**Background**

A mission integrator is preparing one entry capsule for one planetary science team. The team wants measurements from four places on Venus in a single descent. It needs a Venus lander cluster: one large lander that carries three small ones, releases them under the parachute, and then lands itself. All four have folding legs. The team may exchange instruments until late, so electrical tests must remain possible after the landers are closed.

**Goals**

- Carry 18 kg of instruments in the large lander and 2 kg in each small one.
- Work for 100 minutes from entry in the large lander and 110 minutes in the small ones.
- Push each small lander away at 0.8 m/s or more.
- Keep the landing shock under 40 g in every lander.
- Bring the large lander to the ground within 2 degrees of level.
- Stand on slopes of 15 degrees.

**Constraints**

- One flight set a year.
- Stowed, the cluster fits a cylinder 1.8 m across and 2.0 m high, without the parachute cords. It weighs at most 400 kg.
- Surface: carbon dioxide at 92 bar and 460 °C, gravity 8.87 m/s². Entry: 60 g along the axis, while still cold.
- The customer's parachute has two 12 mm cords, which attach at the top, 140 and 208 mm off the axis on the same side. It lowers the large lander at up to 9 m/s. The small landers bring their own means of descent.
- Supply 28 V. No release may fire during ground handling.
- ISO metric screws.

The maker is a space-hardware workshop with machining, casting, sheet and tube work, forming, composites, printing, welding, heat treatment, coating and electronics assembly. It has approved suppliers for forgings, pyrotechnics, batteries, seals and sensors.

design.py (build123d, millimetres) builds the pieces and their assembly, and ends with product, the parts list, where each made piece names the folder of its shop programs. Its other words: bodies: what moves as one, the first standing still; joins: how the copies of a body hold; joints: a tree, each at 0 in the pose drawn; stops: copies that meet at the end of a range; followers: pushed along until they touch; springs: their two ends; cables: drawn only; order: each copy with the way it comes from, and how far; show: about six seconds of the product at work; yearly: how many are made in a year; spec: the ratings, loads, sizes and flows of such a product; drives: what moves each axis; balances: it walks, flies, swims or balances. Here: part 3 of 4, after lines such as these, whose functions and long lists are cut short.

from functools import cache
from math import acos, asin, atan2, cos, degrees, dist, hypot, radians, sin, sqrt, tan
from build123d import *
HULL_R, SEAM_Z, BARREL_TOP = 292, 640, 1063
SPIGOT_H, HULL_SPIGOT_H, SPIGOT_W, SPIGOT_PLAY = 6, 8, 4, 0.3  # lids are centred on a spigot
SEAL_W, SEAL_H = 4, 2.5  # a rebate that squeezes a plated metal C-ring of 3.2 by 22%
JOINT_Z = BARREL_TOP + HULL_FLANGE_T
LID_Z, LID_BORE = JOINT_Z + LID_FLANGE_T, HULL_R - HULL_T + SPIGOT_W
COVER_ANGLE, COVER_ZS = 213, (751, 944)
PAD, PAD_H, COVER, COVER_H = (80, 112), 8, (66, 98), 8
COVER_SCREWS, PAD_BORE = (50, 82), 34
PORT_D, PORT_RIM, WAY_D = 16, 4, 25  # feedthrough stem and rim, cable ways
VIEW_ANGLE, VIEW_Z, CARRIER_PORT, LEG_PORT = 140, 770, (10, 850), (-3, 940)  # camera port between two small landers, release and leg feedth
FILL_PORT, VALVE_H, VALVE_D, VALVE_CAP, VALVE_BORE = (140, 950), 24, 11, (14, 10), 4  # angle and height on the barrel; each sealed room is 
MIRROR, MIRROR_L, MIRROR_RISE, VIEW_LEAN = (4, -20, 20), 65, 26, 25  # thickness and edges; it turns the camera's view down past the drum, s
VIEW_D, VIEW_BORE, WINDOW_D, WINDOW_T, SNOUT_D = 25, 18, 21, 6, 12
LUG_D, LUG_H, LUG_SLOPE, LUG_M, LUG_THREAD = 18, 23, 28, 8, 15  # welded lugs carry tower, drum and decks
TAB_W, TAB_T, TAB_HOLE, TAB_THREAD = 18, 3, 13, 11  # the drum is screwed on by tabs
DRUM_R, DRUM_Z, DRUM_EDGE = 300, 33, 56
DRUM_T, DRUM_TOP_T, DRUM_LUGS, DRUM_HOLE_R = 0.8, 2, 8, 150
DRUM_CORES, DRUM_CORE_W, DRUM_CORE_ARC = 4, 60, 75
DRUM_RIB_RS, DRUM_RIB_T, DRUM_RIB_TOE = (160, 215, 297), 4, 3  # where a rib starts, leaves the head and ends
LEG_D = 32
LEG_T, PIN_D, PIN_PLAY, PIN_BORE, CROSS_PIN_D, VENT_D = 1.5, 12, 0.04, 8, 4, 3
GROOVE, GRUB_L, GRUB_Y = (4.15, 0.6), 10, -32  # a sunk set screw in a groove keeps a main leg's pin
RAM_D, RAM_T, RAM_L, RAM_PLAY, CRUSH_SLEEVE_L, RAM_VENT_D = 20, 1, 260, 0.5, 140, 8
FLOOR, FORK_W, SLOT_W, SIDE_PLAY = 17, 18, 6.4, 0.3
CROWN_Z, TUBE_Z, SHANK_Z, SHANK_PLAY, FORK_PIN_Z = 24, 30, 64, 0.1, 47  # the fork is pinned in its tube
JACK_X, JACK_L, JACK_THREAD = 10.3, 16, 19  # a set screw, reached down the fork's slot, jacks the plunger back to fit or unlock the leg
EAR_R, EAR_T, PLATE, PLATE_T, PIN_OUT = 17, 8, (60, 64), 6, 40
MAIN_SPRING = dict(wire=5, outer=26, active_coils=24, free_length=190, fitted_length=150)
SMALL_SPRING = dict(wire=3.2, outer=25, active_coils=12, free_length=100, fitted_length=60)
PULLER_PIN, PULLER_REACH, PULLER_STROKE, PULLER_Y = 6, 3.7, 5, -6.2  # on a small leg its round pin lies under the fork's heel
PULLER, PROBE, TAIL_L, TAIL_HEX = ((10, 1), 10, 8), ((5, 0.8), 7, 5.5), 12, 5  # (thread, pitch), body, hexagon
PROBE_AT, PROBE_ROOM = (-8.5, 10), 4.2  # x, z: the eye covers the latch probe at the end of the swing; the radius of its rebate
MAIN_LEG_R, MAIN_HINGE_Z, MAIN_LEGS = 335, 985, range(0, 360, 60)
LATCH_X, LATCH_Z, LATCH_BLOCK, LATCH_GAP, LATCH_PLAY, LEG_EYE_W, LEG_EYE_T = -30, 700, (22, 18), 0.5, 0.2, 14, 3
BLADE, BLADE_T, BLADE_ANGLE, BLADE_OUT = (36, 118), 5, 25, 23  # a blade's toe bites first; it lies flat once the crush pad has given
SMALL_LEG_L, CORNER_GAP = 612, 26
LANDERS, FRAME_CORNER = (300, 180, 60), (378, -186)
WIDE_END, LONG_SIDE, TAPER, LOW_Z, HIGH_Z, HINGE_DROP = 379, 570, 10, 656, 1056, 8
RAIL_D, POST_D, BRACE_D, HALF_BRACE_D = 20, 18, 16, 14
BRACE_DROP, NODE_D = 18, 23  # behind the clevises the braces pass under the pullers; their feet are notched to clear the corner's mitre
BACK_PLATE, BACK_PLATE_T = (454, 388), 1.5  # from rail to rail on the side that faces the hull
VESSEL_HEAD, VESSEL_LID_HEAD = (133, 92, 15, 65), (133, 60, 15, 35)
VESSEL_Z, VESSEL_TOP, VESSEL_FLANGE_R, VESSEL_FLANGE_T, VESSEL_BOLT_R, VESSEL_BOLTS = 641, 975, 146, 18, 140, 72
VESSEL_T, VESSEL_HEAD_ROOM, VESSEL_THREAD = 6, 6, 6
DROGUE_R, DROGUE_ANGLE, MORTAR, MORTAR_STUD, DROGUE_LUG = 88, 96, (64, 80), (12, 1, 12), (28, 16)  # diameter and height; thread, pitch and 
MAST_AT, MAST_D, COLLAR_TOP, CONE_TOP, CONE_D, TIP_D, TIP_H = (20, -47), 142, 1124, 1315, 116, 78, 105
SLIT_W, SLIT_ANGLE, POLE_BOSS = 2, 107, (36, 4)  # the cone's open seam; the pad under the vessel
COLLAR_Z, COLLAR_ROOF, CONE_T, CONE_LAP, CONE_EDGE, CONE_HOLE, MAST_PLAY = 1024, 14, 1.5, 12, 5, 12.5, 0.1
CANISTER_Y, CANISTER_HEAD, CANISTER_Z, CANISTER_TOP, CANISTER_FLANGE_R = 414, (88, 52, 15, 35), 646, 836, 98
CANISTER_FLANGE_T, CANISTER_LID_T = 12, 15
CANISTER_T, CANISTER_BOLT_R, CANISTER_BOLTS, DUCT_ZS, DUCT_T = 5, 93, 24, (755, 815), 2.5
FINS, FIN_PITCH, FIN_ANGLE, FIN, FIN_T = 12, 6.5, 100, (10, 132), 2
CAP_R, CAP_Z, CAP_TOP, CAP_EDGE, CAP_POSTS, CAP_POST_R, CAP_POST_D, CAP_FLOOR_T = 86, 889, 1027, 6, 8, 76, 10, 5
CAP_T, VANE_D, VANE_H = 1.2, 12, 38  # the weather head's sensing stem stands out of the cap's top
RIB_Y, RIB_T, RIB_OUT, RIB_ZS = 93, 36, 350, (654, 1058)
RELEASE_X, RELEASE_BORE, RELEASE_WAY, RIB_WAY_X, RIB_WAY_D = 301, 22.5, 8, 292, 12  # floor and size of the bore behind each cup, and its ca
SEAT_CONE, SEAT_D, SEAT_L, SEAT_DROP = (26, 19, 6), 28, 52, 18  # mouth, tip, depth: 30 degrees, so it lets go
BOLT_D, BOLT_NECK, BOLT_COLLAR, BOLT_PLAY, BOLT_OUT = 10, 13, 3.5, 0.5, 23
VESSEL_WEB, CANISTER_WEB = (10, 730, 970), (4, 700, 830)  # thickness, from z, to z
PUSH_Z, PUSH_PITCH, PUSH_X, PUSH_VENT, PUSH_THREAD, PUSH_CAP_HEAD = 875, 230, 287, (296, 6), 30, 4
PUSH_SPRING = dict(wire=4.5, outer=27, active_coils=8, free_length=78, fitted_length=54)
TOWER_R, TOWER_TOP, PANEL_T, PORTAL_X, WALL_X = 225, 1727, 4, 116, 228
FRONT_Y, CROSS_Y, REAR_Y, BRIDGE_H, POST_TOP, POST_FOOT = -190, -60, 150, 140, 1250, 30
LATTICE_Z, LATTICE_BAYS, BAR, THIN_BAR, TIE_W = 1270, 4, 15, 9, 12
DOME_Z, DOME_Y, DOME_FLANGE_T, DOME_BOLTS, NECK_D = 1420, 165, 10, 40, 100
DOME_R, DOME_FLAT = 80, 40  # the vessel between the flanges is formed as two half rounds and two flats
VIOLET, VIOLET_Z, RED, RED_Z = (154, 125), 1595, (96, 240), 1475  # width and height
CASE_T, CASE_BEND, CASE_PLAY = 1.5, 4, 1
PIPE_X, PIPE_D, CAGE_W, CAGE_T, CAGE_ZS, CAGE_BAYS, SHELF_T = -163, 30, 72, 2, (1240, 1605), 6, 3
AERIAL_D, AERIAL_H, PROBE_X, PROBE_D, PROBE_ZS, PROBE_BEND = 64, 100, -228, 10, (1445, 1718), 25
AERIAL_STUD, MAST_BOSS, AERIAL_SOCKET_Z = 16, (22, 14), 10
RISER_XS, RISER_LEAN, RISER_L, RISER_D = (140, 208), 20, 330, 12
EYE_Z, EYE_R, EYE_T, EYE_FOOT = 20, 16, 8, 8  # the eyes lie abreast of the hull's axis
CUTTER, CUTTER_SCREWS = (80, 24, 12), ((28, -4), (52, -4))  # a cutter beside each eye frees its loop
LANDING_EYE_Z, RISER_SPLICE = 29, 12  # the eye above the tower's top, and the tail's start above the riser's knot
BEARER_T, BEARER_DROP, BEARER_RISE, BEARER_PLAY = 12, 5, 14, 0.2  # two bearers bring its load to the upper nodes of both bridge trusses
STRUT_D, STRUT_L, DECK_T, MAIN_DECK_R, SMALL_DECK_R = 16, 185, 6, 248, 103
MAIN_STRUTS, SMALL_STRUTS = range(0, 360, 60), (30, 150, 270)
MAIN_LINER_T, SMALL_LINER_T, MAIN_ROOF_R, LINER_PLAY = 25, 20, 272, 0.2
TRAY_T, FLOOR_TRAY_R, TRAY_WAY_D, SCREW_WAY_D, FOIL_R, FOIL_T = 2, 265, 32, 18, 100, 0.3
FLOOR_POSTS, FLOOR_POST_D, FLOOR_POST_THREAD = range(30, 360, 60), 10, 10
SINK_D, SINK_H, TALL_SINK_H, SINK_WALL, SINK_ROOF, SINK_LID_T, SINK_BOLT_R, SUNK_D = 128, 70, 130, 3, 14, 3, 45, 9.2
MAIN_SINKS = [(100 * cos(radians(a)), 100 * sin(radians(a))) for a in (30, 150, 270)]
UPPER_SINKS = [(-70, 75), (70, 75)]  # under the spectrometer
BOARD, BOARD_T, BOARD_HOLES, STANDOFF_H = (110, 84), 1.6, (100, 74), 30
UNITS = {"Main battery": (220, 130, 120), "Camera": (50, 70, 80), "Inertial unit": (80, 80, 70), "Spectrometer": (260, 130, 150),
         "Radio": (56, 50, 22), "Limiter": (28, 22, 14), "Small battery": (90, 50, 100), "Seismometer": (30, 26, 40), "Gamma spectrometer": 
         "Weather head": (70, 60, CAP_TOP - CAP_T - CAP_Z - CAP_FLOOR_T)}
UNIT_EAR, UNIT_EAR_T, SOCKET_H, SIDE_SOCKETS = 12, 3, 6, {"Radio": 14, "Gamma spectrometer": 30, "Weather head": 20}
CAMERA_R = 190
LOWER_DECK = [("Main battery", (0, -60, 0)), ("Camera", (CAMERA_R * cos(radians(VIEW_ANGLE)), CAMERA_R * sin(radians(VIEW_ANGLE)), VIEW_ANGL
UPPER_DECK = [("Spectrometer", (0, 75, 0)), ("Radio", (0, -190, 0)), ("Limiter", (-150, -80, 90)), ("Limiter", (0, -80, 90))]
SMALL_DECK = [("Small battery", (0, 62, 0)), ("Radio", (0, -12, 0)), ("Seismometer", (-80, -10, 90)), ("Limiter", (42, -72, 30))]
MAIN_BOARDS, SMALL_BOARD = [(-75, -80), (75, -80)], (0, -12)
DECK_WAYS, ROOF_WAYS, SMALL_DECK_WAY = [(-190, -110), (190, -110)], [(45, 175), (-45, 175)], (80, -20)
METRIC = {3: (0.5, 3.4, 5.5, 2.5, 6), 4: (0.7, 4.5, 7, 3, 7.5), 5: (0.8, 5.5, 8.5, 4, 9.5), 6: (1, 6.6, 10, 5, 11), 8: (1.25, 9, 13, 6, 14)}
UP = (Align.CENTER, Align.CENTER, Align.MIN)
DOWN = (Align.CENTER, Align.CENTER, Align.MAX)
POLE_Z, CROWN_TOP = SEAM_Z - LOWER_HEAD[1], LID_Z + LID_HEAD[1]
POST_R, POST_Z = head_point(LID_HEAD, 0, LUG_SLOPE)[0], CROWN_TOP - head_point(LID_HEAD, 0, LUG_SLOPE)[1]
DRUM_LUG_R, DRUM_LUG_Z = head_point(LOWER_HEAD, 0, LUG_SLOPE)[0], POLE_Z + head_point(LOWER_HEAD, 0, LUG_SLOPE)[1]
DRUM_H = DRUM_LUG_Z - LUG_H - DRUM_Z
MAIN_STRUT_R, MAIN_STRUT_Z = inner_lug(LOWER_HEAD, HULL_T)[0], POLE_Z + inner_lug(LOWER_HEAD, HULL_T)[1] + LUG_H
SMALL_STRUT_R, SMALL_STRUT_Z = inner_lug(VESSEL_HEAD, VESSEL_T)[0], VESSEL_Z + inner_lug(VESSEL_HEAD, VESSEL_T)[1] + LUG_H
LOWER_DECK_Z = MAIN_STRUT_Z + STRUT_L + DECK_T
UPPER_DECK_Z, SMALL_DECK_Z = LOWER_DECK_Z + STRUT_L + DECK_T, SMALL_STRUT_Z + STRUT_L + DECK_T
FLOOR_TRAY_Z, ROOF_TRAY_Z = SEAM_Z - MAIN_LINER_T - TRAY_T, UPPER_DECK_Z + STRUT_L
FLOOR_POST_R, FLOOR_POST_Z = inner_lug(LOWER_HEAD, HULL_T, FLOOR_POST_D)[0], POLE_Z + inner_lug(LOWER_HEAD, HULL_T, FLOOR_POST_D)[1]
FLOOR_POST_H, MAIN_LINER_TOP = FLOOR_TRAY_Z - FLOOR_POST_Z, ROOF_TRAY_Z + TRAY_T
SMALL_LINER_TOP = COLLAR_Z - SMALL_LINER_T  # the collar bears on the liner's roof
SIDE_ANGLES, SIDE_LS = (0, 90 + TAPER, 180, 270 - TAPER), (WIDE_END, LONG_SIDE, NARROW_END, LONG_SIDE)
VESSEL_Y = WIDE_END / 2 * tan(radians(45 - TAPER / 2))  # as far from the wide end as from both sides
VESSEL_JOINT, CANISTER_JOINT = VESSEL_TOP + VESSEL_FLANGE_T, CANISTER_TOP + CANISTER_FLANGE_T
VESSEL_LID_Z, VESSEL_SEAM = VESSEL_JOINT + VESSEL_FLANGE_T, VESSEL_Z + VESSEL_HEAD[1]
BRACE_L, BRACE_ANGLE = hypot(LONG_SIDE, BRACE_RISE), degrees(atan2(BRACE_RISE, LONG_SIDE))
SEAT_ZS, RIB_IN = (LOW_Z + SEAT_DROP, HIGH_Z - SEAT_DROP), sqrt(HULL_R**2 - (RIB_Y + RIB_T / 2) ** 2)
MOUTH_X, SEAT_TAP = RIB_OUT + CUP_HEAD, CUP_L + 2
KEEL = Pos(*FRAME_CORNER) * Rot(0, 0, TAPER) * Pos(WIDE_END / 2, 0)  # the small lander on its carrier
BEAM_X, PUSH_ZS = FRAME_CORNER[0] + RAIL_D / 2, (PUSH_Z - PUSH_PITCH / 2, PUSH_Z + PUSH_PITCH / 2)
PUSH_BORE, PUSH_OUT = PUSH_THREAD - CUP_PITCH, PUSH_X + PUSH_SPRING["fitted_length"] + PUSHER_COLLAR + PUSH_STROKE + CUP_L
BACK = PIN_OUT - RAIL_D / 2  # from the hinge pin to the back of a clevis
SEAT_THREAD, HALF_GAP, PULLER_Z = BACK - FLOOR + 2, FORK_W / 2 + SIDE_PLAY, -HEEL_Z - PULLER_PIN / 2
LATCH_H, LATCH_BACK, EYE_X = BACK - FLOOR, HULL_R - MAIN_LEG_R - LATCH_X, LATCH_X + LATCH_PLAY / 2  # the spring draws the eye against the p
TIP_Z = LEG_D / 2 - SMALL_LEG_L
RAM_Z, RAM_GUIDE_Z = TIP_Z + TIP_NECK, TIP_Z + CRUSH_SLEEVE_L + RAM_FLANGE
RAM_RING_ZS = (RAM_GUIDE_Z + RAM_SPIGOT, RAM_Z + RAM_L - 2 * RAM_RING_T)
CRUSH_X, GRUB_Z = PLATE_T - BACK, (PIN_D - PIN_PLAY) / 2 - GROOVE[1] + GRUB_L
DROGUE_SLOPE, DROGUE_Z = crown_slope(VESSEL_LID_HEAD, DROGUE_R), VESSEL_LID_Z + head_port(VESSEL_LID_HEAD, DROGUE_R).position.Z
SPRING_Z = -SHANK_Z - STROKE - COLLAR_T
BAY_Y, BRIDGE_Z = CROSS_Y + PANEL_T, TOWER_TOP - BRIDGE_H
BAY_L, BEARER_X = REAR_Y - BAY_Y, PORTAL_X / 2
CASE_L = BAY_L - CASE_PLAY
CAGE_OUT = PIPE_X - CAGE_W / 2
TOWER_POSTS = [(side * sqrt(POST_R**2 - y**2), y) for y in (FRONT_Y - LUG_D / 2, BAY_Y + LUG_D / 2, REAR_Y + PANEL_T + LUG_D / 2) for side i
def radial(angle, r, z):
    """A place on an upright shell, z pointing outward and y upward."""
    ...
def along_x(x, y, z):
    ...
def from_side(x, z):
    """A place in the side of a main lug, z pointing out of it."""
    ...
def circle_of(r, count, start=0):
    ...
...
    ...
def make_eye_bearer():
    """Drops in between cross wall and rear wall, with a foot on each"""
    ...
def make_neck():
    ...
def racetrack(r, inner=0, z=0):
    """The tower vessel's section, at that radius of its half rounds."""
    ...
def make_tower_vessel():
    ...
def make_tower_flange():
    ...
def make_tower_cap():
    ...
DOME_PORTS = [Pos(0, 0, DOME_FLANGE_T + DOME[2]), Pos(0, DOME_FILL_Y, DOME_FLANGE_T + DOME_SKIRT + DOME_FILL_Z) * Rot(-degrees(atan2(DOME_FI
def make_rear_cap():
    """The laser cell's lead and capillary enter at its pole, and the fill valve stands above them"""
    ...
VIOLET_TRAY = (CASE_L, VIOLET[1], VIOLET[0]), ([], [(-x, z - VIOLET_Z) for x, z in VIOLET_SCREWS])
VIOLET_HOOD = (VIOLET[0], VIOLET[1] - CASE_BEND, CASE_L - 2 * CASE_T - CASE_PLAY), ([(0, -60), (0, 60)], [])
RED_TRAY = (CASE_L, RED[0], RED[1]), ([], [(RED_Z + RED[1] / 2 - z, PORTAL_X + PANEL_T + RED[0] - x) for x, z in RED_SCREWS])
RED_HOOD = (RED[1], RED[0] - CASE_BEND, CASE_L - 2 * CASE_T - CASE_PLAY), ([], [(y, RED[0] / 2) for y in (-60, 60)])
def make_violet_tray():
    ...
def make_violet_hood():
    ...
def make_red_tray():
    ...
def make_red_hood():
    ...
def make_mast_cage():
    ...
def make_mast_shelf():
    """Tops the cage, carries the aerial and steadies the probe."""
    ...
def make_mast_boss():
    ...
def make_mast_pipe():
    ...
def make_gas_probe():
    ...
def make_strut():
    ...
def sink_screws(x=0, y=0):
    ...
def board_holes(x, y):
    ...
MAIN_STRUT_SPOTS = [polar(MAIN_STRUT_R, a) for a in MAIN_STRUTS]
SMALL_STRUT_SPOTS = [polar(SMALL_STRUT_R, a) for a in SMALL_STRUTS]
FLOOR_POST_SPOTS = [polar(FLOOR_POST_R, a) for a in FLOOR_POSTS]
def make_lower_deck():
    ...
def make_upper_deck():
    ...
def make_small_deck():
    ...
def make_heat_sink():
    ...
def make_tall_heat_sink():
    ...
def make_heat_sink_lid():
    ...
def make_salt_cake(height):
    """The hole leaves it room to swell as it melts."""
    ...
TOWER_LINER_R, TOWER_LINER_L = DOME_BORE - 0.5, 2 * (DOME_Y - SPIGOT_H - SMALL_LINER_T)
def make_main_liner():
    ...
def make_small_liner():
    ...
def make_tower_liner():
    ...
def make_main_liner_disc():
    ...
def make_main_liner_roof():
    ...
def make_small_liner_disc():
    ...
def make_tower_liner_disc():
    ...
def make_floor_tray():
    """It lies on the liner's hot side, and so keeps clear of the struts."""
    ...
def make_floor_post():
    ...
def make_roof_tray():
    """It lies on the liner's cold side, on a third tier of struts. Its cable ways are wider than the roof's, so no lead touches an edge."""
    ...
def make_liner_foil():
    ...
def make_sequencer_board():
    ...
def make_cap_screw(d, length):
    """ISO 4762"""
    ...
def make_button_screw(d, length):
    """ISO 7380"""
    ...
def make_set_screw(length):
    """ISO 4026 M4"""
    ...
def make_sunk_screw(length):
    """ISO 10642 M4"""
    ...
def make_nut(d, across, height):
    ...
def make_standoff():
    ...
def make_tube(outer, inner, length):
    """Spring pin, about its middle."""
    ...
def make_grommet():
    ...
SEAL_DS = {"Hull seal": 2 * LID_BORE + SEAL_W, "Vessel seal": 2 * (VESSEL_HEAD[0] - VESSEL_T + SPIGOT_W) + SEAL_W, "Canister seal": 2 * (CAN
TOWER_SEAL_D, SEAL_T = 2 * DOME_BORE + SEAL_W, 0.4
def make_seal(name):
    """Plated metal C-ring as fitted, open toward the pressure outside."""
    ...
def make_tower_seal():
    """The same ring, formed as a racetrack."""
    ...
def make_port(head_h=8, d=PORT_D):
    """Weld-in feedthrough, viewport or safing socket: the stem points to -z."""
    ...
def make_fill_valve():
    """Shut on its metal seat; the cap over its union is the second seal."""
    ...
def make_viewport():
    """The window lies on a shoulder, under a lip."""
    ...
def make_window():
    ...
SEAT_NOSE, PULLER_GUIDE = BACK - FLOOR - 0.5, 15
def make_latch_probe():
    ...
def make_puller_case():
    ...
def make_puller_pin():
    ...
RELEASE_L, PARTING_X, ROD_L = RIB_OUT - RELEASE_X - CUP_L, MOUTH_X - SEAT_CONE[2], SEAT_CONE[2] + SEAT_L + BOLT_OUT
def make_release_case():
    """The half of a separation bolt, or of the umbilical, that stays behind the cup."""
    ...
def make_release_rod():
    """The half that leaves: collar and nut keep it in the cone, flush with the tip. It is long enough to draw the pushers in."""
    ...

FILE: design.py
def make_riser_cutter():
    """The riser's loop passes through its anvil, then through the eye."""
    length, width, thickness = CUTTER
    with BuildPart() as cutter:
        with BuildSketch():
            with Locations((length / 2 - width / 2, 0)):
                RectangleRounded(length, width, 6)
            Circle(RISER_D / 2 + 1, mode=Mode.SUBTRACT)
            with Locations(*CUTTER_SCREWS):
                Circle(METRIC[4][1] / 2, mode=Mode.SUBTRACT)
        extrude(amount=thickness)
    return cutter.part


def make_aerial(d, height):
    """Helix in an alumina radome, on an M12 stud."""
    with BuildPart() as aerial:
        Cylinder(d / 2, height, align=UP)
        fillet(aerial.edges().sort_by(Axis.Z)[-1], 2)
        Cylinder(6, AERIAL_STUD, align=DOWN)
    return aerial.part


AERIAL_SOCKET = radial(90, AERIAL_D / 2 + SOCKET_H, AERIAL_SOCKET_Z)


def make_relay_aerial():
    """Its lead is plugged into the side once it is screwed in"""
    with BuildPart() as aerial:
        add(make_aerial(AERIAL_D, AERIAL_H))
        with Locations(AERIAL_SOCKET):
            Cylinder(4, 2 * SOCKET_H, align=DOWN)
    return aerial.part


MORTAR_SOCKET = radial(270, MORTAR[0] / 2 + SOCKET_H, MORTAR[1] / 3)


def make_drogue_mortar():
    """Drawn as it is sold, with the drogue packed under its lid"""
    (d, height), (stud, _, length) = MORTAR, MORTAR_STUD
    with BuildPart() as mortar:
        Cylinder(d / 2, height, align=UP)
        fillet(mortar.edges().filter_by(GeomType.CIRCLE), 3)
        Cylinder(stud / 2, length, align=DOWN)
        with Locations(MORTAR_SOCKET):
            Cylinder(4, 2 * SOCKET_H, align=DOWN)
    return mortar.part


def socket(name):
    """The mouth of a bought box's keyed socket, z pointing out."""
    _, width, height = UNITS[name]
    return radial(270, width / 2 + SOCKET_H, SIDE_SOCKETS[name]) if name in SIDE_SOCKETS else Pos(0, 0, height + SOCKET_H)


def make_unit(name):
    length, width, height = UNITS[name]
    with BuildPart() as unit:
        Box(length, width, height, align=UP)
        fillet(unit.edges().filter_by(Axis.Z), 4)
        Box(length + 2 * UNIT_EAR, min(width, 40) - 10, UNIT_EAR_T, align=UP)
        with Locations(*ear_holes(name)):
            Hole(METRIC[4][1] / 2, UNIT_EAR_T)
        if name == "Weather head":
            with Locations((0, 0, height)):
                Cylinder(VANE_D / 2, CAP_T + VANE_H, align=UP)
        if name == "Gamma spectrometer":
            Box(WAY_D, width, 14, align=UP, mode=Mode.SUBTRACT)
        with Locations(socket(name)):
            Cylinder(6, SOCKET_H, align=DOWN)
        if name == "Camera":
            with Locations(radial(90, width / 2, VIEW_Z - LOWER_DECK_Z)):
                Cylinder(14, 20, align=UP)
                Cylinder(SNOUT_D / 2, HULL_R - 2 - CAMERA_R - width / 2, align=UP)  # a relay lens that reaches to the window
    return unit.part


def box_holes(tray, hood, hood_at):
    """Screw places of a tower box in its tray's frame, z pointing out of the box."""
    legs = lambda shell: [Plane.YZ.offset(shell[0][0] / 2).location * Pos(y, z) for y, z in shell[1][1]]
    return legs(tray), [hood_at * at for at in legs(hood) + [Pos(x, y) * Rot(180, 0, 0) for x, y in hood[1][0]]]


def hood_place(tray):
    return Pos(0, 0, tray[0][1]) * Rot(0, 0, -90) * Rot(180, 0, 0)


def box_threads(tray, hood):
    rear, top = box_holes(tray, hood, hood_place(tray))
    return [at * Pos(0, 0, -CASE_T) for at in rear + top]


def make_instrument(tray, hood):
    """A hot-rated instrument that fills its box."""
    web, leg, length = tray[0]
    with BuildPart() as instrument:
        with Locations((0, 0, CASE_T)):
            Box(web - 2 * CASE_T, length - 2 * CASE_T, leg - 2 * CASE_T, align=UP)
        chamfer(instrument.edges(), CASE_BEND)
        with Locations(*box_threads(tray, hood)):
            Hole(2, 10)
    return instrument.part


def make_laser_cell():
    with BuildPart() as cell:
        extrude(racetrack(TOWER_LINER_R - SMALL_LINER_T), TOWER_LINER_L)
        Cylinder(6, SOCKET_H, align=DOWN)  # socket and gas union, facing the rear cap
    return cell.part


# ---------------------------------------------------------------- where each copy stands
places = {}  # piece: [(tags, location)], in the order of the copies' numbers


def place(name, tags, *locations):
    places.setdefault(name, []).extend((set(tags.split()), at) for at in locations)


def copies(name, tags=""):
    return [f"{name}-{k + 1}" for k, (own, _) in enumerate(places[name]) if own >= set(tags.split())]


def one(name, tags=""):
    return copies(name, tags)[0]


def where(copy):
    name, _, number = copy.rpartition("-")
    return places[name][int(number) - 1][1]


def spot(at, x=0, y=0, z=0):
    return [round(v, 3) for v in (at * Pos(x, y, z)).position]


def way(at, x=0, y=0, z=0):
    return [round(v, 6) + 0.0 for v in (at * Pos(x, y, z)).position - at.position]


def upright(y):
    """Stands a flat piece up across x, its back face at y."""
    return Pos(0, y, 0) * Rot(90, 0, 0)


SINKS = {SINK_H: ("Heat sink", "Salt cake"), TALL_SINK_H: ("Tall heat sink", "Tall salt cake")}


def place_stack(tags, at, name, units, boards, sinks, ways, depth=SINK_H):
    """A deck and all that it carries."""
    place(name, tags, at)
    place("Grommet", tags, *[at * Pos(*p) for p in ways])
    for unit, (x, y, angle) in units:
        place(unit, tags, at * Pos(x, y) * Rot(0, 0, angle))
        place("Unit screw", f"{tags} {unit}", *[at * Pos(*p, UNIT_EAR_T) for p in ear_holes(unit, x, y, angle)])
    for x, y in boards:
        place("Sequencer board", tags, at * Pos(x, y, STANDOFF_H))
        place("Standoff", tags, *[at * Pos(*p) for p in board_holes(x, y)])
        place("Board screw", tags, *[at * Pos(*p, STANDOFF_H + BOARD_T) for p in board_holes(x, y)])
    for k, (x, y) in enumerate(sinks):
        can, cake = SINKS[depth]
        place(can, f"{tags} sink{k}", at * Pos(x, y, -DECK_T))
        place(cake, f"{tags} sink{k}", at * Pos(x, y, SINK_LID_T - DECK_T - depth))
        place("Heat sink lid", f"{tags} sink{k}", at * Pos(x, y, -DECK_T - depth))
        place("Sink screw", tags, *[at * Pos(*p) for p in sink_screws(x, y)])


def place_leg(tags, at, main, pin_side=1):
    """pin_side: the pin goes in from +y or from -y."""
    spring = MAIN_SPRING if main else SMALL_SPRING
    seat = at * Pos(0, 0, SPRING_Z - spring["fitted_length"])
    for name in ("Plunger", *(("Main fork", "Main leg", "Main lug") if main else ("Fork", "Small leg", "Clevis"))):
        place(name, tags, at)
    place("Main cam" if main else "Cam", tags, at * Rot(90, 0, 0))
    place("Bush", tags, *[at * Rot(side * 90, 0, 0) * Pos(0, 0, (FORK_W + SLOT_W) / 4) for side in (-1, 1)])
    place("Main pin" if main else "Small pin", tags, at * Rot(-90 * pin_side, 0, 0))
    place("Main spring" if main else "Small spring", tags, seat)
    place("Spring seat", tags, seat)
    for end, z in (("seat", seat_pin_z(spring)), ("fork", -FORK_PIN_Z)):
        place("Cross pin", f"{tags} {end}", at * Pos(0, 0, z) * Rot(90, 0, 0))
    place("Jack screw", tags, at * Pos(JACK_X, 0, JACK_L + 0.5 - SHANK_Z))
    place("Crush pad", tags, at)
    latch = at * Pos(0, 0, LATCH_Z - MAIN_HINGE_Z)
    puller = latch * Pos(LATCH_X, 0, LATCH_H) * Rot(180, 0, 0) if main else at * along_x(-BACK, PULLER_Y, PULLER_Z)
    place("Puller case", tags, puller)
    place("Puller pin", tags, puller)
    if main:
        place("Set screw", tags, at * Pos(0, GRUB_Y, GRUB_Z))
        place("Latch block", tags, latch * Pos(LATCH_X, 0))
        place("Leg eye", tags, latch * Pos(0, 0, -LATCH_GAP - LEG_EYE_T))
        place("Latch probe", tags, at * from_side(*PROBE_AT) * Rot(180, 0, 0))
        place("Blade", tags, at * Pos(BLADE_OUT, 0, -MAIN_HINGE_Z) * Rot(0, 90 - BLADE_ANGLE, 0))
    else:
        for name, z in (("Leg tip", TIP_Z), ("Crush sleeve", TIP_Z), ("Ram", RAM_Z), ("Ram guide", RAM_GUIDE_Z)):
            place(name, tags, at * Pos(0, 0, z))
        for end, z in zip(("lower", "upper"), RAM_RING_ZS):
            place("Ram ring", f"{tags} {end}", at * Pos(0, 0, z))


# Hull, lid and drum
for name, z in (("Barrel", SEAM_Z), ("Lower head", POLE_Z), ("Hull flange", BARREL_TOP), ("Hull seal", JOINT_Z), ("Lid flange", JOINT_Z), ("Lid dome", LID_Z), ("Neck", CROWN_TOP),
                ("Drum skin", DRUM_Z), ("Drum top", DRUM_Z + DRUM_H - DRUM_TOP_T), ("Main liner", SEAM_Z)):
    place(name, "main", Pos(0, 0, z))
place("Hull screw", "main", *[Pos(*p, LID_Z - 6) for p in HULL_SCREWS])
place("Drum core", "main", *[Pos(0, 0, DRUM_Z + DRUM_T) * Rot(0, 0, 360 * k / DRUM_CORES - DRUM_CORE_ARC / 2) for k in range(DRUM_CORES)])
place("Drum rib", "main", *[Pos(0, 0, POLE_Z) * Rot(0, 0, 360 * k / DRUM_LUGS) * upright(DRUM_RIB_T / 2) for k in range(DRUM_LUGS)])
for angle in (360 * (k + 0.5) / DRUM_LUGS for k in range(DRUM_LUGS)):
    tab = radial(angle, DRUM_LUG_R + LUG_D / 2, DRUM_Z + DRUM_H)
    place("Drum lug", "main", Rot(0, 0, angle) * Pos(DRUM_LUG_R, 0, DRUM_LUG_Z) * Rot(180, 0, 0))
    place("Tab", "main", tab)
    place("Tab screw", "main", tab * Pos(0, TAB_HOLE, TAB_T))
place("Shell lug", "main inside", *[Pos(*p, MAIN_STRUT_Z - LUG_H) * Rot(0, 0, a + 180) for p, a in zip(MAIN_STRUT_SPOTS, MAIN_STRUTS)])
place("Shell lug", "main lid", *[Pos(x, y, POST_Z) * Rot(0, 0, degrees(atan2(y, x))) for x, y in TOWER_POSTS])
place("Feedthrough", "main barrel", *[radial(a, HULL_R, z) for a, z in BARREL_PORTS])
place("Feedthrough", "main lid", *[Pos(0, 0, LID_Z) * at for at in LID_PORTS[:2]])
place("Safing plug", "main lid", Pos(0, 0, LID_Z) * LID_PORTS[2])
place("Fill valve", "main barrel", radial(FILL_PORT[0], HULL_R, FILL_PORT[1]))
for name in ("Viewport", "Window"):
    place(name, "main", radial(VIEW_ANGLE, HULL_R, VIEW_Z))
place("Mirror", "main", MIRROR_RUN[0] * Pos(0, 0, MIRROR[1]))
for z in COVER_ZS:
    at = radial(COVER_ANGLE, HULL_R, z)
    place("Cover pad", "main", at)
    place("Cover", "main", at * Pos(0, 0, PAD_H))
    place("Cover screw", "main", *[at * Pos(0, 0, PAD_H + COVER_H - 4) * p for p in GridLocations(*COVER_SCREWS, 2, 2)])
for k, at in enumerate(MAIN_HINGES):
    place_leg(f"main leg{k + 1}", at, True)

# Inside the hull
place("Floor post", "main", *[Pos(*p, FLOOR_POST_Z) * Rot(0, 0, a + 180) for p, a in zip(FLOOR_POST_SPOTS, FLOOR_POSTS)])
place("Floor tray", "main", Pos(0, 0, FLOOR_TRAY_Z))
place("Floor screw", "main", *[Pos(*p, FLOOR_TRAY_Z + TRAY_T) for p in FLOOR_POST_SPOTS])
place("Main liner disc", "main floor", Pos(0, 0, SEAM_Z - MAIN_LINER_T))
place("Main liner roof", "main", Pos(0, 0, MAIN_LINER_TOP))
place("Strut", "main lower", *[Pos(*p, MAIN_STRUT_Z) for p in MAIN_STRUT_SPOTS])
place("Strut", "main upper", *[Pos(*p, LOWER_DECK_Z) for p in MAIN_STRUT_SPOTS])
place("Strut", "main top", *[Pos(*p, UPPER_DECK_Z) for p in MAIN_STRUT_SPOTS])
place("Roof tray", "main", Pos(0, 0, ROOF_TRAY_Z))
place("Roof screw", "main", *[Pos(*p, MAIN_LINER_TOP) for p in MAIN_STRUT_SPOTS])
place_stack("main lower", Pos(0, 0, LOWER_DECK_Z), "Lower deck", LOWER_DECK, [], MAIN_SINKS, DECK_WAYS)
place_stack("main upper", Pos(0, 0, UPPER_DECK_Z), "Upper deck", UPPER_DECK, MAIN_BOARDS, UPPER_SINKS, DECK_WAYS)

# Tower vessel
LYING = Pos(0, 0, DOME_Z) * Rot(90, 0, 0)
place("Tower vessel", "main", LYING)
place("Tower liner", "main", LYING * Pos(0, 0, -TOWER_LINER_L / 2))
place("Laser cell", "main", LYING * Pos(0, 0, -TOWER_LINER_L / 2))

for end, turn in (("front", 0), ("rear", 180)):
    at = LYING * Rot(0, turn, 0) * Pos(0, 0, DOME_Y)
    place("Tower flange", f"main {end}", at)
    place("Rear cap" if turn else "Tower cap", "main", at)
    place("Tower seal", f"main {end}", at * Pos(0, 0, -SEAL_H))
    place("Tower liner disc", f"main {end}", at * Pos(0, 0, -SPIGOT_H - SMALL_LINER_T))
    place("Tower screw", f"main {end}", *[at * Pos(*p, DOME_FLANGE_T - 3) for p in DOME_SCREWS])
place("Feedthrough", "main cap", where("Rear cap-1") * DOME_PORTS[0])
place("Fill valve", "main cap", where("Rear cap-1") * DOME_PORTS[1])

# Tower
for name in ("Left panel", "Right panel"):
    place(name, "main", Pos())
for name, y in (("Front truss", FRONT_Y), ("Cross wall", CROSS_Y), ("Rear wall", REAR_Y)):
    place(name, "main", upright(y + PANEL_T))
for name in ("Side panel", "Bay panel"):
    place(name, "main", along_x(-PORTAL_X - PANEL_T, 0, 0), along_x(PORTAL_X, 0, 0))
place("Bridge tie", "main", *[Pos(k * (PORTAL_X - TIE_W / 2) / 2, FRONT_Y + PANEL_T, TOWER_TOP - PANEL_T if k % 2 else BRIDGE_Z) for k in range(-2, 3)])
place("Tower post", "main", *[Pos(*p, POST_Z + LUG_H) for p in TOWER_POSTS])
place("Post screw", "main", *[Pos(*p, POST_Z + LUG_H + POST_FOOT) for p in TOWER_POSTS])
place("Riser eye", "main", *[along_x(x - EYE_T / 2, 0, TOWER_TOP + EYE_Z) for x in RISER_XS])
place("Eye bearer", "main", *[along_x(x - BEARER_T / 2, 0, TOWER_TOP) for x in (-BEARER_X, BEARER_X)])
place("Landing eye", "main", Pos(0, 0, TOWER_TOP + LANDING_EYE_Z) * upright(EYE_T / 2))
for eye in map(where, copies("Riser eye") + copies("Landing eye")):
    place("Riser cutter", "main", eye * Pos(0, 0, -CUTTER[2]))
    place("Cutter screw", "main", *[eye * Pos(*p, -CUTTER[2]) * Rot(180, 0, 0) for p in CUTTER_SCREWS])
place("Mast cage", "main", along_x(CAGE_OUT, 0, sum(CAGE_ZS) / 2))
place("Mast pipe", "main", Pos(PIPE_X, 0, CAGE_ZS[0]))
place("Mast shelf", "main", Pos(0, 0, CAGE_ZS[1]))
place("Mast boss", "main", Pos(PIPE_X, 0, CAGE_ZS[1] - MAST_BOSS[1]))
place("Gas probe", "main", Pos(PROBE_X, 0, PROBE_ZS[0]))
place("Relay aerial", "main", Pos(PIPE_X, 0, CAGE_ZS[1] + SHELF_T))
BOXES = [("Violet", "Radiometer", VIOLET_TRAY, VIOLET_HOOD, Pos(0, REAR_Y - CASE_L / 2, VIOLET_Z) * Rot(0, 0, 90)),
         ("Red", "Nephelometer", RED_TRAY, RED_HOOD, Plane((PORTAL_X + PANEL_T + RED[0], REAR_Y - CASE_L / 2, RED_Z + RED[1] / 2), x_dir=(0, 1, 0), z_dir=(-1, 0, 0)).location)]
for colour, instrument, tray, hood, at in BOXES:
    rear, top = box_holes(tray, hood, hood_place(tray))
    place(f"{colour} tray", "main", at)
    place(instrument, "main", at)
    place(f"{colour} hood", "main", at * hood_place(tray))
    place("Box screw", f"main {colour}", *[at * p * Pos(0, 0, PANEL_T) for p in rear])
    place("Hood screw", f"main {colour}", *[at * p for p in top])

# Carriers and small landers
KEELS = [Rot(0, 0, a) * KEEL for a in LANDERS]
LANDER_TAGS = [f"lander{k + 1}" for k in range(len(LANDERS))]
for k, (angle, keel, own) in enumerate(zip(LANDERS, KEELS, LANDER_TAGS)):
    turn, carrier = Rot(0, 0, angle), f"main carrier{k + 1}"
    for i, y in enumerate((-RIB_Y, RIB_Y)):
        place("Push rib" if i else "Carrier rib", carrier, turn)
        for j, z in enumerate(SEAT_ZS):
            seat, tags = turn * along_x(0, y, z), f"{carrier} rib{i} level{j}"
            place("Seat cup", tags, seat * Pos(0, 0, RIB_OUT))
            place("Seat cone", f"{own} level{j}", seat * Pos(0, 0, MOUTH_X) * Rot(0, 0, 0 if j else 180))
            fixed, leaves = ("Release case", "Release rod") if i or j else ("Umbilical socket", "Umbilical plug")
            place(fixed, tags, seat * Pos(0, 0, RELEASE_X))
            place(leaves, f"{own} level{j}", seat * Pos(0, 0, PARTING_X))
            place("Release nut", f"{own} rib{i}", seat * Pos(0, 0, MOUTH_X + SEAT_L))
    for z in PUSH_ZS:
        for name, x in (("Push spring", PUSH_X), ("Pusher", PUSH_X + PUSH_SPRING["fitted_length"]), ("Push cap", PUSH_OUT)):
            place(name, carrier, turn * along_x(x, RIB_Y, z))
    place("Seat beam", own, turn * along_x(BEAM_X, RIB_Y, sum(SEAT_ZS) / 2) * Rot(0, 0, 90))
    place("Back plate", own, turn * along_x(FRAME_CORNER[0] - BRACE_D / 2 - BACK_PLATE_T, 0, 0))
    place("Vessel web", own, turn * VESSEL_RUN[0] * Pos(0, 0, VESSEL_WEB[1]))
    place("Canister web", own, turn * CANISTER_RUN[0] * Pos(0, 0, CANISTER_WEB[1]))

    for i, (length, name) in enumerate(zip(SIDE_LS, ("Wide rail", "Long rail", "Narrow rail", "Long rail"))):
        side, tags = keel * SIDES[i], f"{own} side{i}"
        place("Corner post", tags, side * Pos(0, 0, LOW_Z - RAIL_D / 2))
        for j, z in enumerate((LOW_Z, HIGH_Z)):
            place(name, f"{tags} level{j}", side * (Pos(length, 0, z) * Rot(0, 180, 0) if i == 3 else Pos(0, 0, z)))
        if name == "Long rail":
            place("Brace", tags, side * Pos(0, 0, LOW_Z) * Rot(0, -BRACE_ANGLE, 0))
            place("Upper half brace", tags, side * Pos(0, 0, HIGH_Z - BRACE_DROP) * Rot(0, BRACE_ANGLE, 0))
            place("Lower half brace", tags, side * Pos(length, 0, LOW_Z) * Rot(0, 0, 180) * Rot(0, -BRACE_ANGLE, 0))
        for j, s in enumerate((CORNER_GAP, length - CORNER_GAP)):
            place_leg(f"{tags} leg{len(places['Plunger']) + 1}", side * Pos(s, -PIN_OUT, HIGH_Z - HINGE_DROP) * Rot(0, 0, -90), False, 1 if j else -1)

    vessel, canister = keel * Pos(0, VESSEL_Y), keel * Pos(0, CANISTER_Y)
    mast = vessel * Pos(*MAST_AT) * Rot(0, 0, SLIT_ANGLE)
    for name, z in (("Vessel", VESSEL_Z), ("Pole boss", VESSEL_Z - POLE_BOSS[1]), ("Vessel flange", VESSEL_TOP), ("Vessel seal", VESSEL_JOINT), ("Vessel lid flange", VESSEL_JOINT), ("Vessel lid", VESSEL_LID_Z), ("Small liner", VESSEL_SEAM)):
        place(name, own, vessel * Pos(0, 0, z))
    place("Vessel screw", own, *[vessel * Pos(*p, VESSEL_LID_Z - VESSEL_HEAD_ROOM) for p in VESSEL_SCREWS])
    drogue = vessel * Rot(0, 0, DROGUE_ANGLE) * Pos(DROGUE_R, 0, DROGUE_Z)
    place("Drogue lug", own, drogue)
    place("Drogue mortar", own, drogue * Pos(0, 0, DROGUE_LUG[1]))
    place("Feedthrough", f"{own} lid", *[vessel * Pos(0, 0, VESSEL_LID_Z) * at for at in VESSEL_PORTS[:2]])
    place("Safing plug", f"{own} lid", vessel * Pos(0, 0, VESSEL_LID_Z) * VESSEL_PORTS[2])
    place("Fill valve", f"{own} lid", vessel * Pos(0, 0, VESSEL_LID_Z) * VESSEL_PORTS[3])
    place("Mast collar", own, mast * Pos(0, 0, COLLAR_Z))
    place("Feedthrough", f"{own} collar", mast * Pos(0, 0, COLLAR_TOP + CONE_LAP))
    place("Mast cone", own, mast * Pos(0, 0, CONE_TOP) * Rot(180, 0, 0))
    place("Cone screw", own, *[mast * Pos(0, 0, COLLAR_TOP) * at for at in CONE_SCREWS])
    place("Aerial", own, mast * Pos(0, 0, CONE_TOP))
    place("Aerial nut", own, mast * Pos(0, 0, CONE_TOP - CONE_T) * Rot(180, 0, 0))
    place("Shell lug", f"{own} inside", *[vessel * Pos(*p, SMALL_STRUT_Z - LUG_H) * Rot(0, 0, a + 180) for p, a in zip(SMALL_STRUT_SPOTS, SMALL_STRUTS)])
    place("Strut", own, *[vessel * Pos(*p, SMALL_STRUT_Z) for p in SMALL_STRUT_SPOTS])
    place("Deck screw", own, *[vessel * Pos(*p, SMALL_DECK_Z) for p in SMALL_STRUT_SPOTS])
    for end, at in (("floor", Pos(0, 0, VESSEL_SEAM - SMALL_LINER_T)), ("roof", Pos(0, 0, SMALL_LINER_TOP) * Rot(0, 0, 60))):
        place("Small liner disc", f"{own} {end}", vessel * at)
        place("Liner foil", f"{own} {end}", vessel * at * Pos(0, 0, -FOIL_T))
    place_stack(f"{own} deck", vessel * Pos(0, 0, SMALL_DECK_Z), "Small deck", SMALL_DECK, [SMALL_BOARD], [(0, 0)], [SMALL_DECK_WAY], TALL_SINK_H)
    place("Duct", own, *[vessel * radial(90, VESSEL_HEAD[0] - VESSEL_T + 0.5, z) for z in DUCT_ZS])

    lid_top = CANISTER_JOINT + CANISTER_LID_T
    for name, z in (("Canister", CANISTER_Z), ("Canister flange", CANISTER_TOP), ("Canister seal", CANISTER_JOINT - SEAL_H), ("Canister lid", CANISTER_JOINT), ("Cap floor", CAP_Z), ("Weather head", CAP_Z + CAP_FLOOR_T), ("Cap nut", CAP_TOP)):
        place(name, own, canister * Pos(0, 0, z))
    place("Canister screw", own, *[canister * Pos(*p, lid_top - 3) for p in CANISTER_SCREWS])
    place("Fin", own, *[canister * Rot(0, 0, FIN_ANGLE + FIN_PITCH * (i - (FINS - 1) / 2)) * Pos(CANISTER_HEAD[0], 0, CANISTER_TOP - FIN[1] - 4) * upright(FIN_T / 2) for i in range(FINS)])
    place("Feedthrough", f"{own} canister", canister * Pos(0, 0, lid_top))
    place("Cap post", own, *[canister * Pos(*p, lid_top) for p in circle_of(CAP_POST_R, CAP_POSTS)])
    place("Cap", own, canister * Pos(0, 0, CAP_TOP) * Rot(180, 0, 0))
    hung = canister * Pos(0, 0, CANISTER_JOINT - SPIGOT_H) * Rot(0, 180, 0)
    place("Gamma spectrometer", own, hung)
    place("Unit screw", f"{own} gamma", *[hung * Pos(*p, UNIT_EAR_T) for p in ear_holes("Gamma spectrometer")])
    place("Unit screw", f"{own} weather", *[canister * Pos(*p, CAP_Z + CAP_FLOOR_T + UNIT_EAR_T) for p in ear_holes("Weather head")])


def fitted(name, piece):
    return [at * piece for _, at in places[name]]


if __name__ == "__main__":
    assembly = Compound(children=[
        *fitted("Barrel", make_barrel()),  # Barrel
        *fitted("Lower head", make_lower_head()),  # Lower head
        *fitted("Hull flange", make_hull_flange()),  # Hull flange
        *fitted("Hull seal", make_seal("Hull seal")),  # Hull seal
        *fitted("Lid flange", make_lid_flange()),  # Lid flange
        *fitted("Lid dome", make_lid_dome()),  # Lid dome
        *fitted("Neck", make_neck()),  # Neck
        *fitted("Drum skin", make_drum_skin()),  # Drum skin
        *fitted("Drum core", make_drum_core()),  # Drum core
        *fitted("Drum top", make_drum_top()),  # Drum top
        *fitted("Drum rib", make_drum_rib()),  # Drum rib
        *fitted("Main liner", make_main_liner()),  # Main liner
        *fitted("Hull screw", make_cap_screw(6, 30)),  # Hull screw
        *fitted("Drum lug", make_drum_lug()),  # Drum lug
        *fitted("Tab", make_tab()),  # Tab
        *fitted("Tab screw", make_cap_screw(6, 12)),  # Tab screw
        *fitted("Shell lug", make_shell_lug()),  # Shell lug
        *fitted("Feedthrough", make_port()),  # Feedthrough
        *fitted("Safing plug", make_port(14)),  # Safing plug
        *fitted("Fill valve", make_fill_valve()),  # Fill valve
        *fitted("Viewport", make_viewport()),  # Viewport
        *fitted("Window", make_window()),  # Window
        *fitted("Mirror", make_mirror()),  # Mirror
        *fitted("Cover pad", make_cover_pad()),  # Cover pad
        *fitted("Cover", make_cover()),  # Cover
        *fitted("Cover screw", make_cap_screw(4, 10)),  # Cover screw
        *fitted("Fork", make_fork()),  # Fork
        *fitted("Main fork", make_main_fork()),  # Main fork
        *fitted("Plunger", make_plunger()),  # Plunger
        *fitted("Main leg", make_main_leg()),  # Main leg
        *fitted("Main lug", make_main_lug()),  # Main lug
        *fitted("Cam", make_cam()),  # Cam
        *fitted("Main cam", make_main_cam()),  # Main cam
        *fitted("Bush", make_bush()),  # Bush
        *fitted("Main pin", make_main_pin()),  # Main pin
        *fitted("Main spring", make_main_spring()),  # Main spring
        *fitted("Spring seat", make_spring_seat()),  # Spring seat
        *fitted("Cross pin", make_tube(CROSS_PIN_D, 2.4, LEG_D)),  # Cross pin
        *fitted("Set screw", make_set_screw(GRUB_L)),  # Set screw
        *fitted("Jack screw", make_set_screw(JACK_L)),  # Jack screw
        *fitted("Crush pad", make_crush_pad()),  # Crush pad
        *fitted("Puller case", make_puller_case()),  # Puller case
        *fitted("Puller pin", make_puller_pin()),  # Puller pin
        *fitted("Latch probe", make_latch_probe()),  # Latch probe
        *fitted("Blade", make_blade()),  # Blade
        *fitted("Latch block", make_latch_block()),  # Latch block
        *fitted("Leg eye", make_leg_eye()),  # Leg eye
        *fitted("Floor post", make_floor_post()),  # Floor post
        *fitted("Floor tray", make_floor_tray()),  # Floor tray
        *fitted("Floor screw", make_cap_screw(4, 10)),  # Floor screw
        *fitted("Main liner disc", make_main_liner_disc()),  # Main liner disc
        *fitted("Main liner roof", make_main_liner_roof()),  # Main liner roof
        *fitted("Roof tray", make_roof_tray()),  # Roof tray
        *fitted("Roof screw", make_cap_screw(LUG_M, 12)),  # Roof screw
        *fitted("Strut", make_strut()),  # Strut
        *fitted("Deck screw", make_cap_screw(LUG_M, 16)),  # Deck screw
        *fitted("Lower deck", make_lower_deck()),  # Lower deck
        *fitted("Grommet", make_grommet()),  # Grommet
        *fitted("Main battery", make_unit("Main battery")),  # Main battery
        *fitted("Unit screw", make_cap_screw(4, 8)),  # Unit screw
        *fitted("Camera", make_unit("Camera")),  # Camera
        *fitted("Inertial unit", make_unit("Inertial unit")),  # Inertial unit
        *fitted("Heat sink", make_heat_sink()),  # Heat sink
        *fitted("Salt cake", make_salt_cake(SINK_H)),  # Salt cake
        *fitted("Heat sink lid", make_heat_sink_lid()),  # Heat sink lid
        *fitted("Sink screw", make_sunk_screw(12)),  # Sink screw
        *fitted("Upper deck", make_upper_deck()),  # Upper deck
        *fitted("Spectrometer", make_unit("Spectrometer")),  # Spectrometer
        *fitted("Radio", make_unit("Radio")),  # Radio
        *fitted("Limiter", make_unit("Limiter")),  # Limiter
        *fitted("Sequencer board", make_sequencer_board()),  # Sequencer board
        *fitted("Standoff", make_standoff()),  # Standoff
        *fitted("Board screw", make_cap_screw(3, 8)),  # Board screw
        *fitted("Tower vessel", make_tower_vessel()),  # Tower vessel
        *fitted("Tower liner", make_tower_liner()),  # Tower liner
        *fitted("Laser cell", make_laser_cell()),  # Laser cell
        *fitted("Tower flange", make_tower_flange()),  # Tower flange
        *fitted("Tower cap", make_tower_cap()),  # Tower cap
        *fitted("Rear cap", make_rear_cap()),  # Rear cap
        *fitted("Tower seal", make_tower_seal()),  # Tower seal
        *fitted("Tower liner disc", make_tower_liner_disc()),  # Tower liner disc
        *fitted("Tower screw", make_cap_screw(3, 16)),  # Tower screw
        *fitted("Left panel", make_left_panel()),  # Left panel
        *fitted("Right panel", make_right_panel()),  # Right panel
        *fitted("Front truss", make_front_truss()),  # Front truss
        *fitted("Cross wall", make_cross_wall()),  # Cross wall
        *fitted("Rear wall", make_rear_wall()),  # Rear wall
        *fitted("Side panel", make_side_panel()),  # Side panel
        *fitted("Bay panel", make_bay_panel()),  # Bay panel
        *fitted("Bridge tie", make_bridge_tie()),  # Bridge tie
        *fitted("Tower post", make_tower_post()),  # Tower post

        *fitted("Post screw", make_cap_screw(LUG_M, 40)),  # Post screw
        *fitted("Riser eye", make_riser_eye()),  # Riser eye
        *fitted("Eye bearer", make_eye_bearer()),  # Eye bearer
        *fitted("Landing eye", make_landing_eye()),  # Landing eye
        *fitted("Riser cutter", make_riser_cutter()),  # Riser cutter
        *fitted("Cutter screw", make_cap_screw(4, 20)),  # Cutter screw
        *fitted("Mast cage", make_mast_cage()),  # Mast cage
        *fitted("Mast pipe", make_mast_pipe()),  # Mast pipe
        *fitted("Mast shelf", make_mast_shelf()),  # Mast shelf
        *fitted("Mast boss", make_mast_boss()),  # Mast boss
        *fitted("Gas probe", make_gas_probe()),  # Gas probe
        *fitted("Relay aerial", make_relay_aerial()),  # Relay aerial
        *fitted("Violet tray", make_violet_tray()),  # Violet tray
        *fitted("Radiometer", make_instrument(VIOLET_TRAY, VIOLET_HOOD)),  # Radiometer
        *fitted("Violet hood", make_violet_hood()),  # Violet hood
        *fitted("Box screw", make_cap_screw(4, 14)),  # Box screw
        *fitted("Hood screw", make_button_screw(4, 10)),  # Hood screw
        *fitted("Red tray", make_red_tray()),  # Red tray
        *fitted("Nephelometer", make_instrument(RED_TRAY, RED_HOOD)),  # Nephelometer
        *fitted("Red hood", make_red_hood()),  # Red hood
        *fitted("Carrier rib", make_carrier_rib()),  # Carrier rib
        *fitted("Push rib", make_push_rib()),  # Push rib
        *fitted("Seat cup", make_seat_cup()),  # Seat cup
        *fitted("Seat cone", make_seat_cone()),  # Seat cone
        *fitted("Release case", make_release_case()),  # Release case
        *fitted("Release rod", make_release_rod()),  # Release rod
        *fitted("Umbilical socket", make_release_case()),  # Umbilical socket
        *fitted("Umbilical plug", make_release_rod()),  # Umbilical plug
        *fitted("Release nut", make_nut(BOLT_D, 16, 8.4)),  # Release nut
        *fitted("Push spring", make_push_spring()),  # Push spring
        *fitted("Pusher", make_pusher()),  # Pusher
        *fitted("Push cap", make_push_cap()),  # Push cap
        *fitted("Seat beam", make_seat_beam()),  # Seat beam
        *fitted("Vessel web", make_vessel_web()),  # Vessel web
        *fitted("Canister web", make_canister_web()),  # Canister web
        *fitted("Corner post", make_corner_post()),  # Corner post
        *fitted("Wide rail", make_wide_rail()),  # Wide rail
        *fitted("Small leg", make_small_leg()),  # Small leg
        *fitted("Clevis", make_clevis()),  # Clevis
        *fitted("Small pin", make_small_pin()),  # Small pin
        *fitted("Small spring", make_small_spring()),  # Small spring
        *fitted("Leg tip", make_leg_tip()),  # Leg tip
        *fitted("Ram", make_ram()),  # Ram
        *fitted("Ram guide", make_ram_guide()),  # Ram guide
        *fitted("Ram ring", make_ram_ring()),  # Ram ring
        *fitted("Crush sleeve", make_crush_sleeve()),  # Crush sleeve
        *fitted("Long rail", make_long_rail()),  # Long rail
        *fitted("Brace", make_brace()),  # Brace
        *fitted("Upper half brace", make_upper_half_brace()),  # Upper half brace
        *fitted("Lower half brace", make_lower_half_brace()),  # Lower half brace
        *fitted("Back plate", make_back_plate()),  # Back plate
        *fitted("Narrow rail", make_narrow_rail()),  # Narrow rail
        *fitted("Vessel", make_vessel()),  # Vessel
        *fitted("Pole boss", make_pole_boss()),  # Pole boss
        *fitted("Vessel flange", make_vessel_flange()),  # Vessel flange
        *fitted("Vessel seal", make_seal("Vessel seal")),  # Vessel seal
        *fitted("Vessel lid flange", make_vessel_lid_flange()),  # Vessel lid flange
        *fitted("Vessel lid", make_vessel_lid()),  # Vessel lid
        *fitted("Small liner", make_small_liner()),  # Small liner
        *fitted("Vessel screw", make_cap_screw(3, 16)),  # Vessel screw
        *fitted("Drogue lug", make_drogue_lug()),  # Drogue lug
        *fitted("Drogue mortar", make_drogue_mortar()),  # Drogue mortar
        *fitted("Mast collar", make_mast_collar()),  # Mast collar
        *fitted("Mast cone", make_mast_cone()),  # Mast cone
        *fitted("Cone screw", make_button_screw(3, 8)),  # Cone screw
        *fitted("Aerial", make_aerial(TIP_D, TIP_H)),  # Aerial
        *fitted("Aerial nut", make_nut(12, 18, 10.8)),  # Aerial nut
        *fitted("Small liner disc", make_small_liner_disc()),  # Small liner disc
        *fitted("Liner foil", make_liner_foil()),  # Liner foil
        *fitted("Small deck", make_small_deck()),  # Small deck
        *fitted("Tall heat sink", make_tall_heat_sink()),  # Tall heat sink
        *fitted("Tall salt cake", make_salt_cake(TALL_SINK_H)),  # Tall salt cake
        *fitted("Small battery", make_unit("Small battery")),  # Small battery
        *fitted("Seismometer", make_unit("Seismometer")),  # Seismometer
        *fitted("Duct", make_duct()),  # Duct
        *fitted("Canister", make_canister()),  # Canister
        *fitted("Canister flange", make_canister_flange()),  # Canister flange
        *fitted("Canister seal", make_seal("Canister seal")),  # Canister seal
        *fitted("Canister lid", make_canister_lid()),  # Canister lid
        *fitted("Cap floor", make_cap_floor()),  # Cap floor
        *fitted("Weather head", make_unit("Weather head")),  # Weather head
        *fitted("Cap nut", make_nut(VANE_D, 18, 6)),  # Cap nut
        *fitted("Canister screw", make_cap_screw(3, 16)),  # Canister screw
        *fitted("Fin", make_fin()),  # Fin
        *fitted("Cap post", make_cap_post()),  # Cap post
        *fitted("Cap", make_cap()),  # Cap
        *fitted("Gamma spectrometer", make_unit("Gamma spectrometer")),  # Gamma spectrometer
    ])


# ---------------------------------------------------------------- product
# Grade 5 is Ti-6Al-4V. The soft grade is for the drum's skin, which must fold, and for tight bends that bear little
TITANIUM, SOFT, HARD, LIGHT, SILICA = "titanium grade 5", "titanium grade 2", "stainless steel 420", "aluminium 6061-T6", "foam"
BARE, DARK, GREEN, PINK, PALE_BLUE = "titanium", "#59625f paint", "#35a011 paint", "#d868b4 paint", "#a3bce6 paint"


def made(material, finish, *names):
    return {name: {"folder": name.lower().replace(" ", "_"), "material": material, "finish": finish} for name in names}


def bought(name, grams, finish="titanium", material="titanium", **more):
    return {"bought": name, "grams": grams, "finish": finish, "material": material, **more}


def thread(d, pitch, start, end, male=False, at=Pos()):
    return {"male": male, "d": d, "pitch": pitch, "from": spot(at, z=start), "to": spot(at, z=end)}


VIEWPORT = "weld-in sapphire viewport 25 mm, 150 bar"
PIN_PULLER = "hermetic pyrotechnic pin-puller linear actuator M10 x 1, 450 N, 5 mm stroke, 8 kN across the pin, 1 ohm bridge, 4 A for 25 ms"
HONEYCOMB = "vented titanium honeycomb, its walls perforated 10%, cut to size, 40 kg/m3, crushing at 0.7 MPa"
RELEASE = "pyrotechnic separation bolt M10, 45 kN, parts without fragments, 1 ohm bridge, 4 A for 25 ms"
UMBILICAL = "pull-apart umbilical connector M10, 6 sprung butt contacts"
pieces = {
    **made(TITANIUM, BARE, "Barrel", "Lower head", "Hull flange", "Lid flange", "Lid dome", "Shell lug", "Cover pad", "Cover", "Drum top", "Fork", "Spring seat", "Main leg", "Small leg", "Blade", "Leg tip",
           "Clevis", "Main lug", "Carrier rib", "Seat cup", "Seat cone", "Long rail", "Wide rail", "Narrow rail", "Corner post", "Brace", "Upper half brace", "Lower half brace", "Canister", "Canister flange",
           "Canister lid", "Duct", "Fin", "Cap post", "Cap floor", "Left panel", "Right panel", "Front truss", "Cross wall", "Rear wall", "Side panel", "Bay panel", "Bridge tie", "Tower post",
           "Riser eye", "Neck", "Tower vessel", "Tower flange", "Tower cap", "Mast cage", "Mast shelf", "Mast pipe", "Strut", "Drum lug", "Tab", "Mast boss",
           "Rear cap", "Push rib", "Push cap", "Seat beam", "Vessel web", "Canister web", "Mirror", "Drum rib", "Main fork", "Latch block", "Leg eye", "Ram", "Ram guide", "Ram ring",
           "Back plate", "Floor post", "Floor tray", "Liner foil", "Eye bearer", "Landing eye"),
    **made(TITANIUM, DARK, "Vessel", "Pole boss", "Vessel flange", "Vessel lid flange", "Vessel lid", "Mast collar", "Drogue lug"),
    **made(SOFT, GREEN, "Drum skin"),
    **made(TITANIUM, PINK, "Mast cone"),
    **made(TITANIUM, PALE_BLUE, "Cap"),
    **made(SOFT, PALE_BLUE, "Gas probe"),
    **made(SOFT, "#8a70f5 paint", "Violet tray", "Violet hood"),
    **made(SOFT, "#a8142e paint", "Red tray", "Red hood"),
    **made(HARD, "stainless steel", "Cam", "Main cam", "Plunger", "Main pin", "Small pin"),
    **made("phosphor bronze", "bronze", "Bush"),
    **made("stainless steel 304", "stainless steel", "Main spring", "Small spring", "Push spring", "Pusher"),
    **made(LIGHT, "aluminium", "Lower deck", "Upper deck", "Small deck", "Heat sink", "Tall heat sink", "Heat sink lid", "Roof tray"),
    **made(SILICA, "#ece6d6 foam", "Main liner", "Small liner", "Tower liner", "Main liner disc", "Main liner roof", "Small liner disc", "Tower liner disc"),
    **made("FR4", "green", "Sequencer board"),
    **{name: {"bought": size, "finish": "stainless steel"} for name, size in {
        "Hull screw": "ISO4762 M6x30", "Tab screw": "ISO4762 M6x12", "Post screw": "ISO4762 M8x40", "Deck screw": "ISO4762 M8x16", "Cover screw": "ISO4762 M4x10", "Unit screw": "ISO4762 M4x8",
        "Set screw": "ISO4026 M4x10", "Jack screw": "ISO4026 M4x16", "Board screw": "ISO4762 M3x8", "Vessel screw": "ISO4762 M3x16", "Canister screw": "ISO4762 M3x16", "Cutter screw": "ISO4762 M4x20", "Sink screw": "ISO10642 M4x12",
        "Floor screw": "ISO4762 M4x10", "Roof screw": "ISO4762 M8x12", "Box screw": "ISO4762 M4x14", "Hood screw": "ISO7380 M4x10", "Cone screw": "ISO7380 M3x8", "Cap nut": "ISO4035 M12x1", "Release nut": "ISO4032 M10", "Aerial nut": "ISO4032 M12x1"}.items()},
    "Tower screw": {"bought": "ISO4762 M3x16", "finish": "blackened steel"},
    "Standoff": bought("hexagon standoff M3 x 30, male and female", 6, "stainless steel", "stainless steel", threads=[thread(3, 0.5, 0, 1 - DECK_T, True), thread(3, 0.5, STANDOFF_H, STANDOFF_H - 8)]),
    "Crush pad": bought("porous nickel-alloy crush pad 13.5 x 18 x 11, crushing at 160 MPa", 10, "stainless steel", "nickel alloy"),
    "Crush sleeve": bought(f"wound titanium honeycomb crush tube {LEG_D} x {RAM_D + RAM_PLAY} x {CRUSH_SLEEVE_L}, vented, foil-wrapped, crushing at 1.55 kN", 11),
    "Riser cutter": bought("pyrotechnic cord cutter for 12 mm, 1 ohm bridge, 4 A for 25 ms", 120, "stainless steel", "stainless steel"),
    "Grommet": bought("silicone grommet for a 25 mm hole, 25 x 21, 6 mm panel", 2.5, "black rubber", "silicone"),
    "Cross pin": bought("slotted spring pin ISO 8752 4 x 32", 2, "stainless steel", "stainless steel"),
    **{name: bought(f"plated metal C-ring {SEAL_DS[name]} x 3.2", grams, "gold", "nickel alloy") for name, grams in zip(SEAL_DS, (50, 23, 15))},
    "Tower seal": bought(f"plated metal C-ring, racetrack {TOWER_SEAL_D} x {TOWER_SEAL_D + DOME_FLAT} x 3.2", 15, "gold", "nickel alloy"),
    "Drogue mortar": bought("pyrotechnic drogue mortar 64 x 80 with a glass-cloth ribbon drogue of 0.9 m, 500 C, 1 ohm bridge, 4 A for 25 ms", 550, DARK,
                            threads=[thread(*MORTAR_STUD[:2], 0, -MORTAR_STUD[2], True)]),
    "Limiter": bought("aluminium-housed wirewound resistor 2 ohm 25 W", 22, "gold", "aluminium"),
    "Fill valve": bought("weld-in fill and purge valve 16 mm, metal seat, with its sealing cap, 150 bar, 500 C", 28),
    "Feedthrough": bought("weld-in ceramic feedthrough 16 mm, 12 pins 5 A", 24),
    "Safing plug": bought("weld-in safing socket 16 mm with its plug, 10 A", 34),
    "Viewport": bought(VIEWPORT, 25),
    "Window": bought(VIEWPORT, 8, "clear", "glass"),
    "Puller case": bought(PIN_PULLER, 12, "stainless steel", "stainless steel", threads=[thread(*PULLER[0], 0, SEAT_NOSE, True)]),
    "Puller pin": bought(PIN_PULLER, 4, "stainless steel", "stainless steel"),
    "Latch probe": bought("hermetic eddy-current proximity probe M5, 500 C", 5, "stainless steel", "stainless steel", threads=[thread(*PROBE[0], 0, SEAT_NOSE, True)]),
    "Release case": bought(RELEASE, 110, "stainless steel", "stainless steel"),
    "Release rod": bought(RELEASE, 55, "stainless steel", "stainless steel", threads=[thread(BOLT_D, 1.5, ROD_L - BOLT_OUT - 6, ROD_L, True)]),
    "Umbilical socket": bought(UMBILICAL, 60, "stainless steel", "stainless steel"),
    "Umbilical plug": bought(UMBILICAL, 35, "stainless steel", "stainless steel", threads=[thread(BOLT_D, 1.5, ROD_L - BOLT_OUT - 6, ROD_L, True)]),
    "Drum core": bought(HONEYCOMB, 255),
    "Salt cake": bought("lithium nitrate trihydrate, cast cake 121 x 53", 840, "white plastic", "salt"),
    "Tall salt cake": bought("lithium nitrate trihydrate, cast cake 121 x 113", 1790, "white plastic", "salt"),
    "Aerial": bought("UHF helix aerial in an alumina radome, 78 x 105", 480, "#1464ff paint", "alumina", threads=[thread(12, 1, 0, -AERIAL_STUD, True)]),
    "Relay aerial": bought("UHF helix aerial in an alumina radome, 64 x 100", 330, "#b4bfc4 paint", "alumina", threads=[thread(12, 1, 0, -AERIAL_STUD, True)]),
    "Main battery": bought("primary lithium battery 28 V 60 Ah, 20 A, with protection and thermistor", 5800, "#30343a paint", "aluminium"),
    "Small battery": bought("primary lithium battery 28 V 8 Ah, 10 A, with protection and thermistor", 850, "#30343a paint", "aluminium"),
    "Spectrometer": bought("quadrupole mass spectrometer 28 V 30 W", 9000, "aluminium", "aluminium"),
    "Laser cell": bought("tunable laser spectrometer 28 V 15 W", 4200, "gold", "aluminium"),
    "Camera": bought("descent camera with relay lens, 28 V 4 W", 450, "black paint", "aluminium"),
    "Inertial unit": bought("inertial measuring unit 28 V 12 W", 750, "#b8682c paint", "aluminium"),
    "Radio": bought("UHF transceiver 28 V 10 W", 130, "gold", "aluminium"),
    "Seismometer": bought("three-axis seismometer 28 V 1 W", 90, "stainless steel", "stainless steel"),
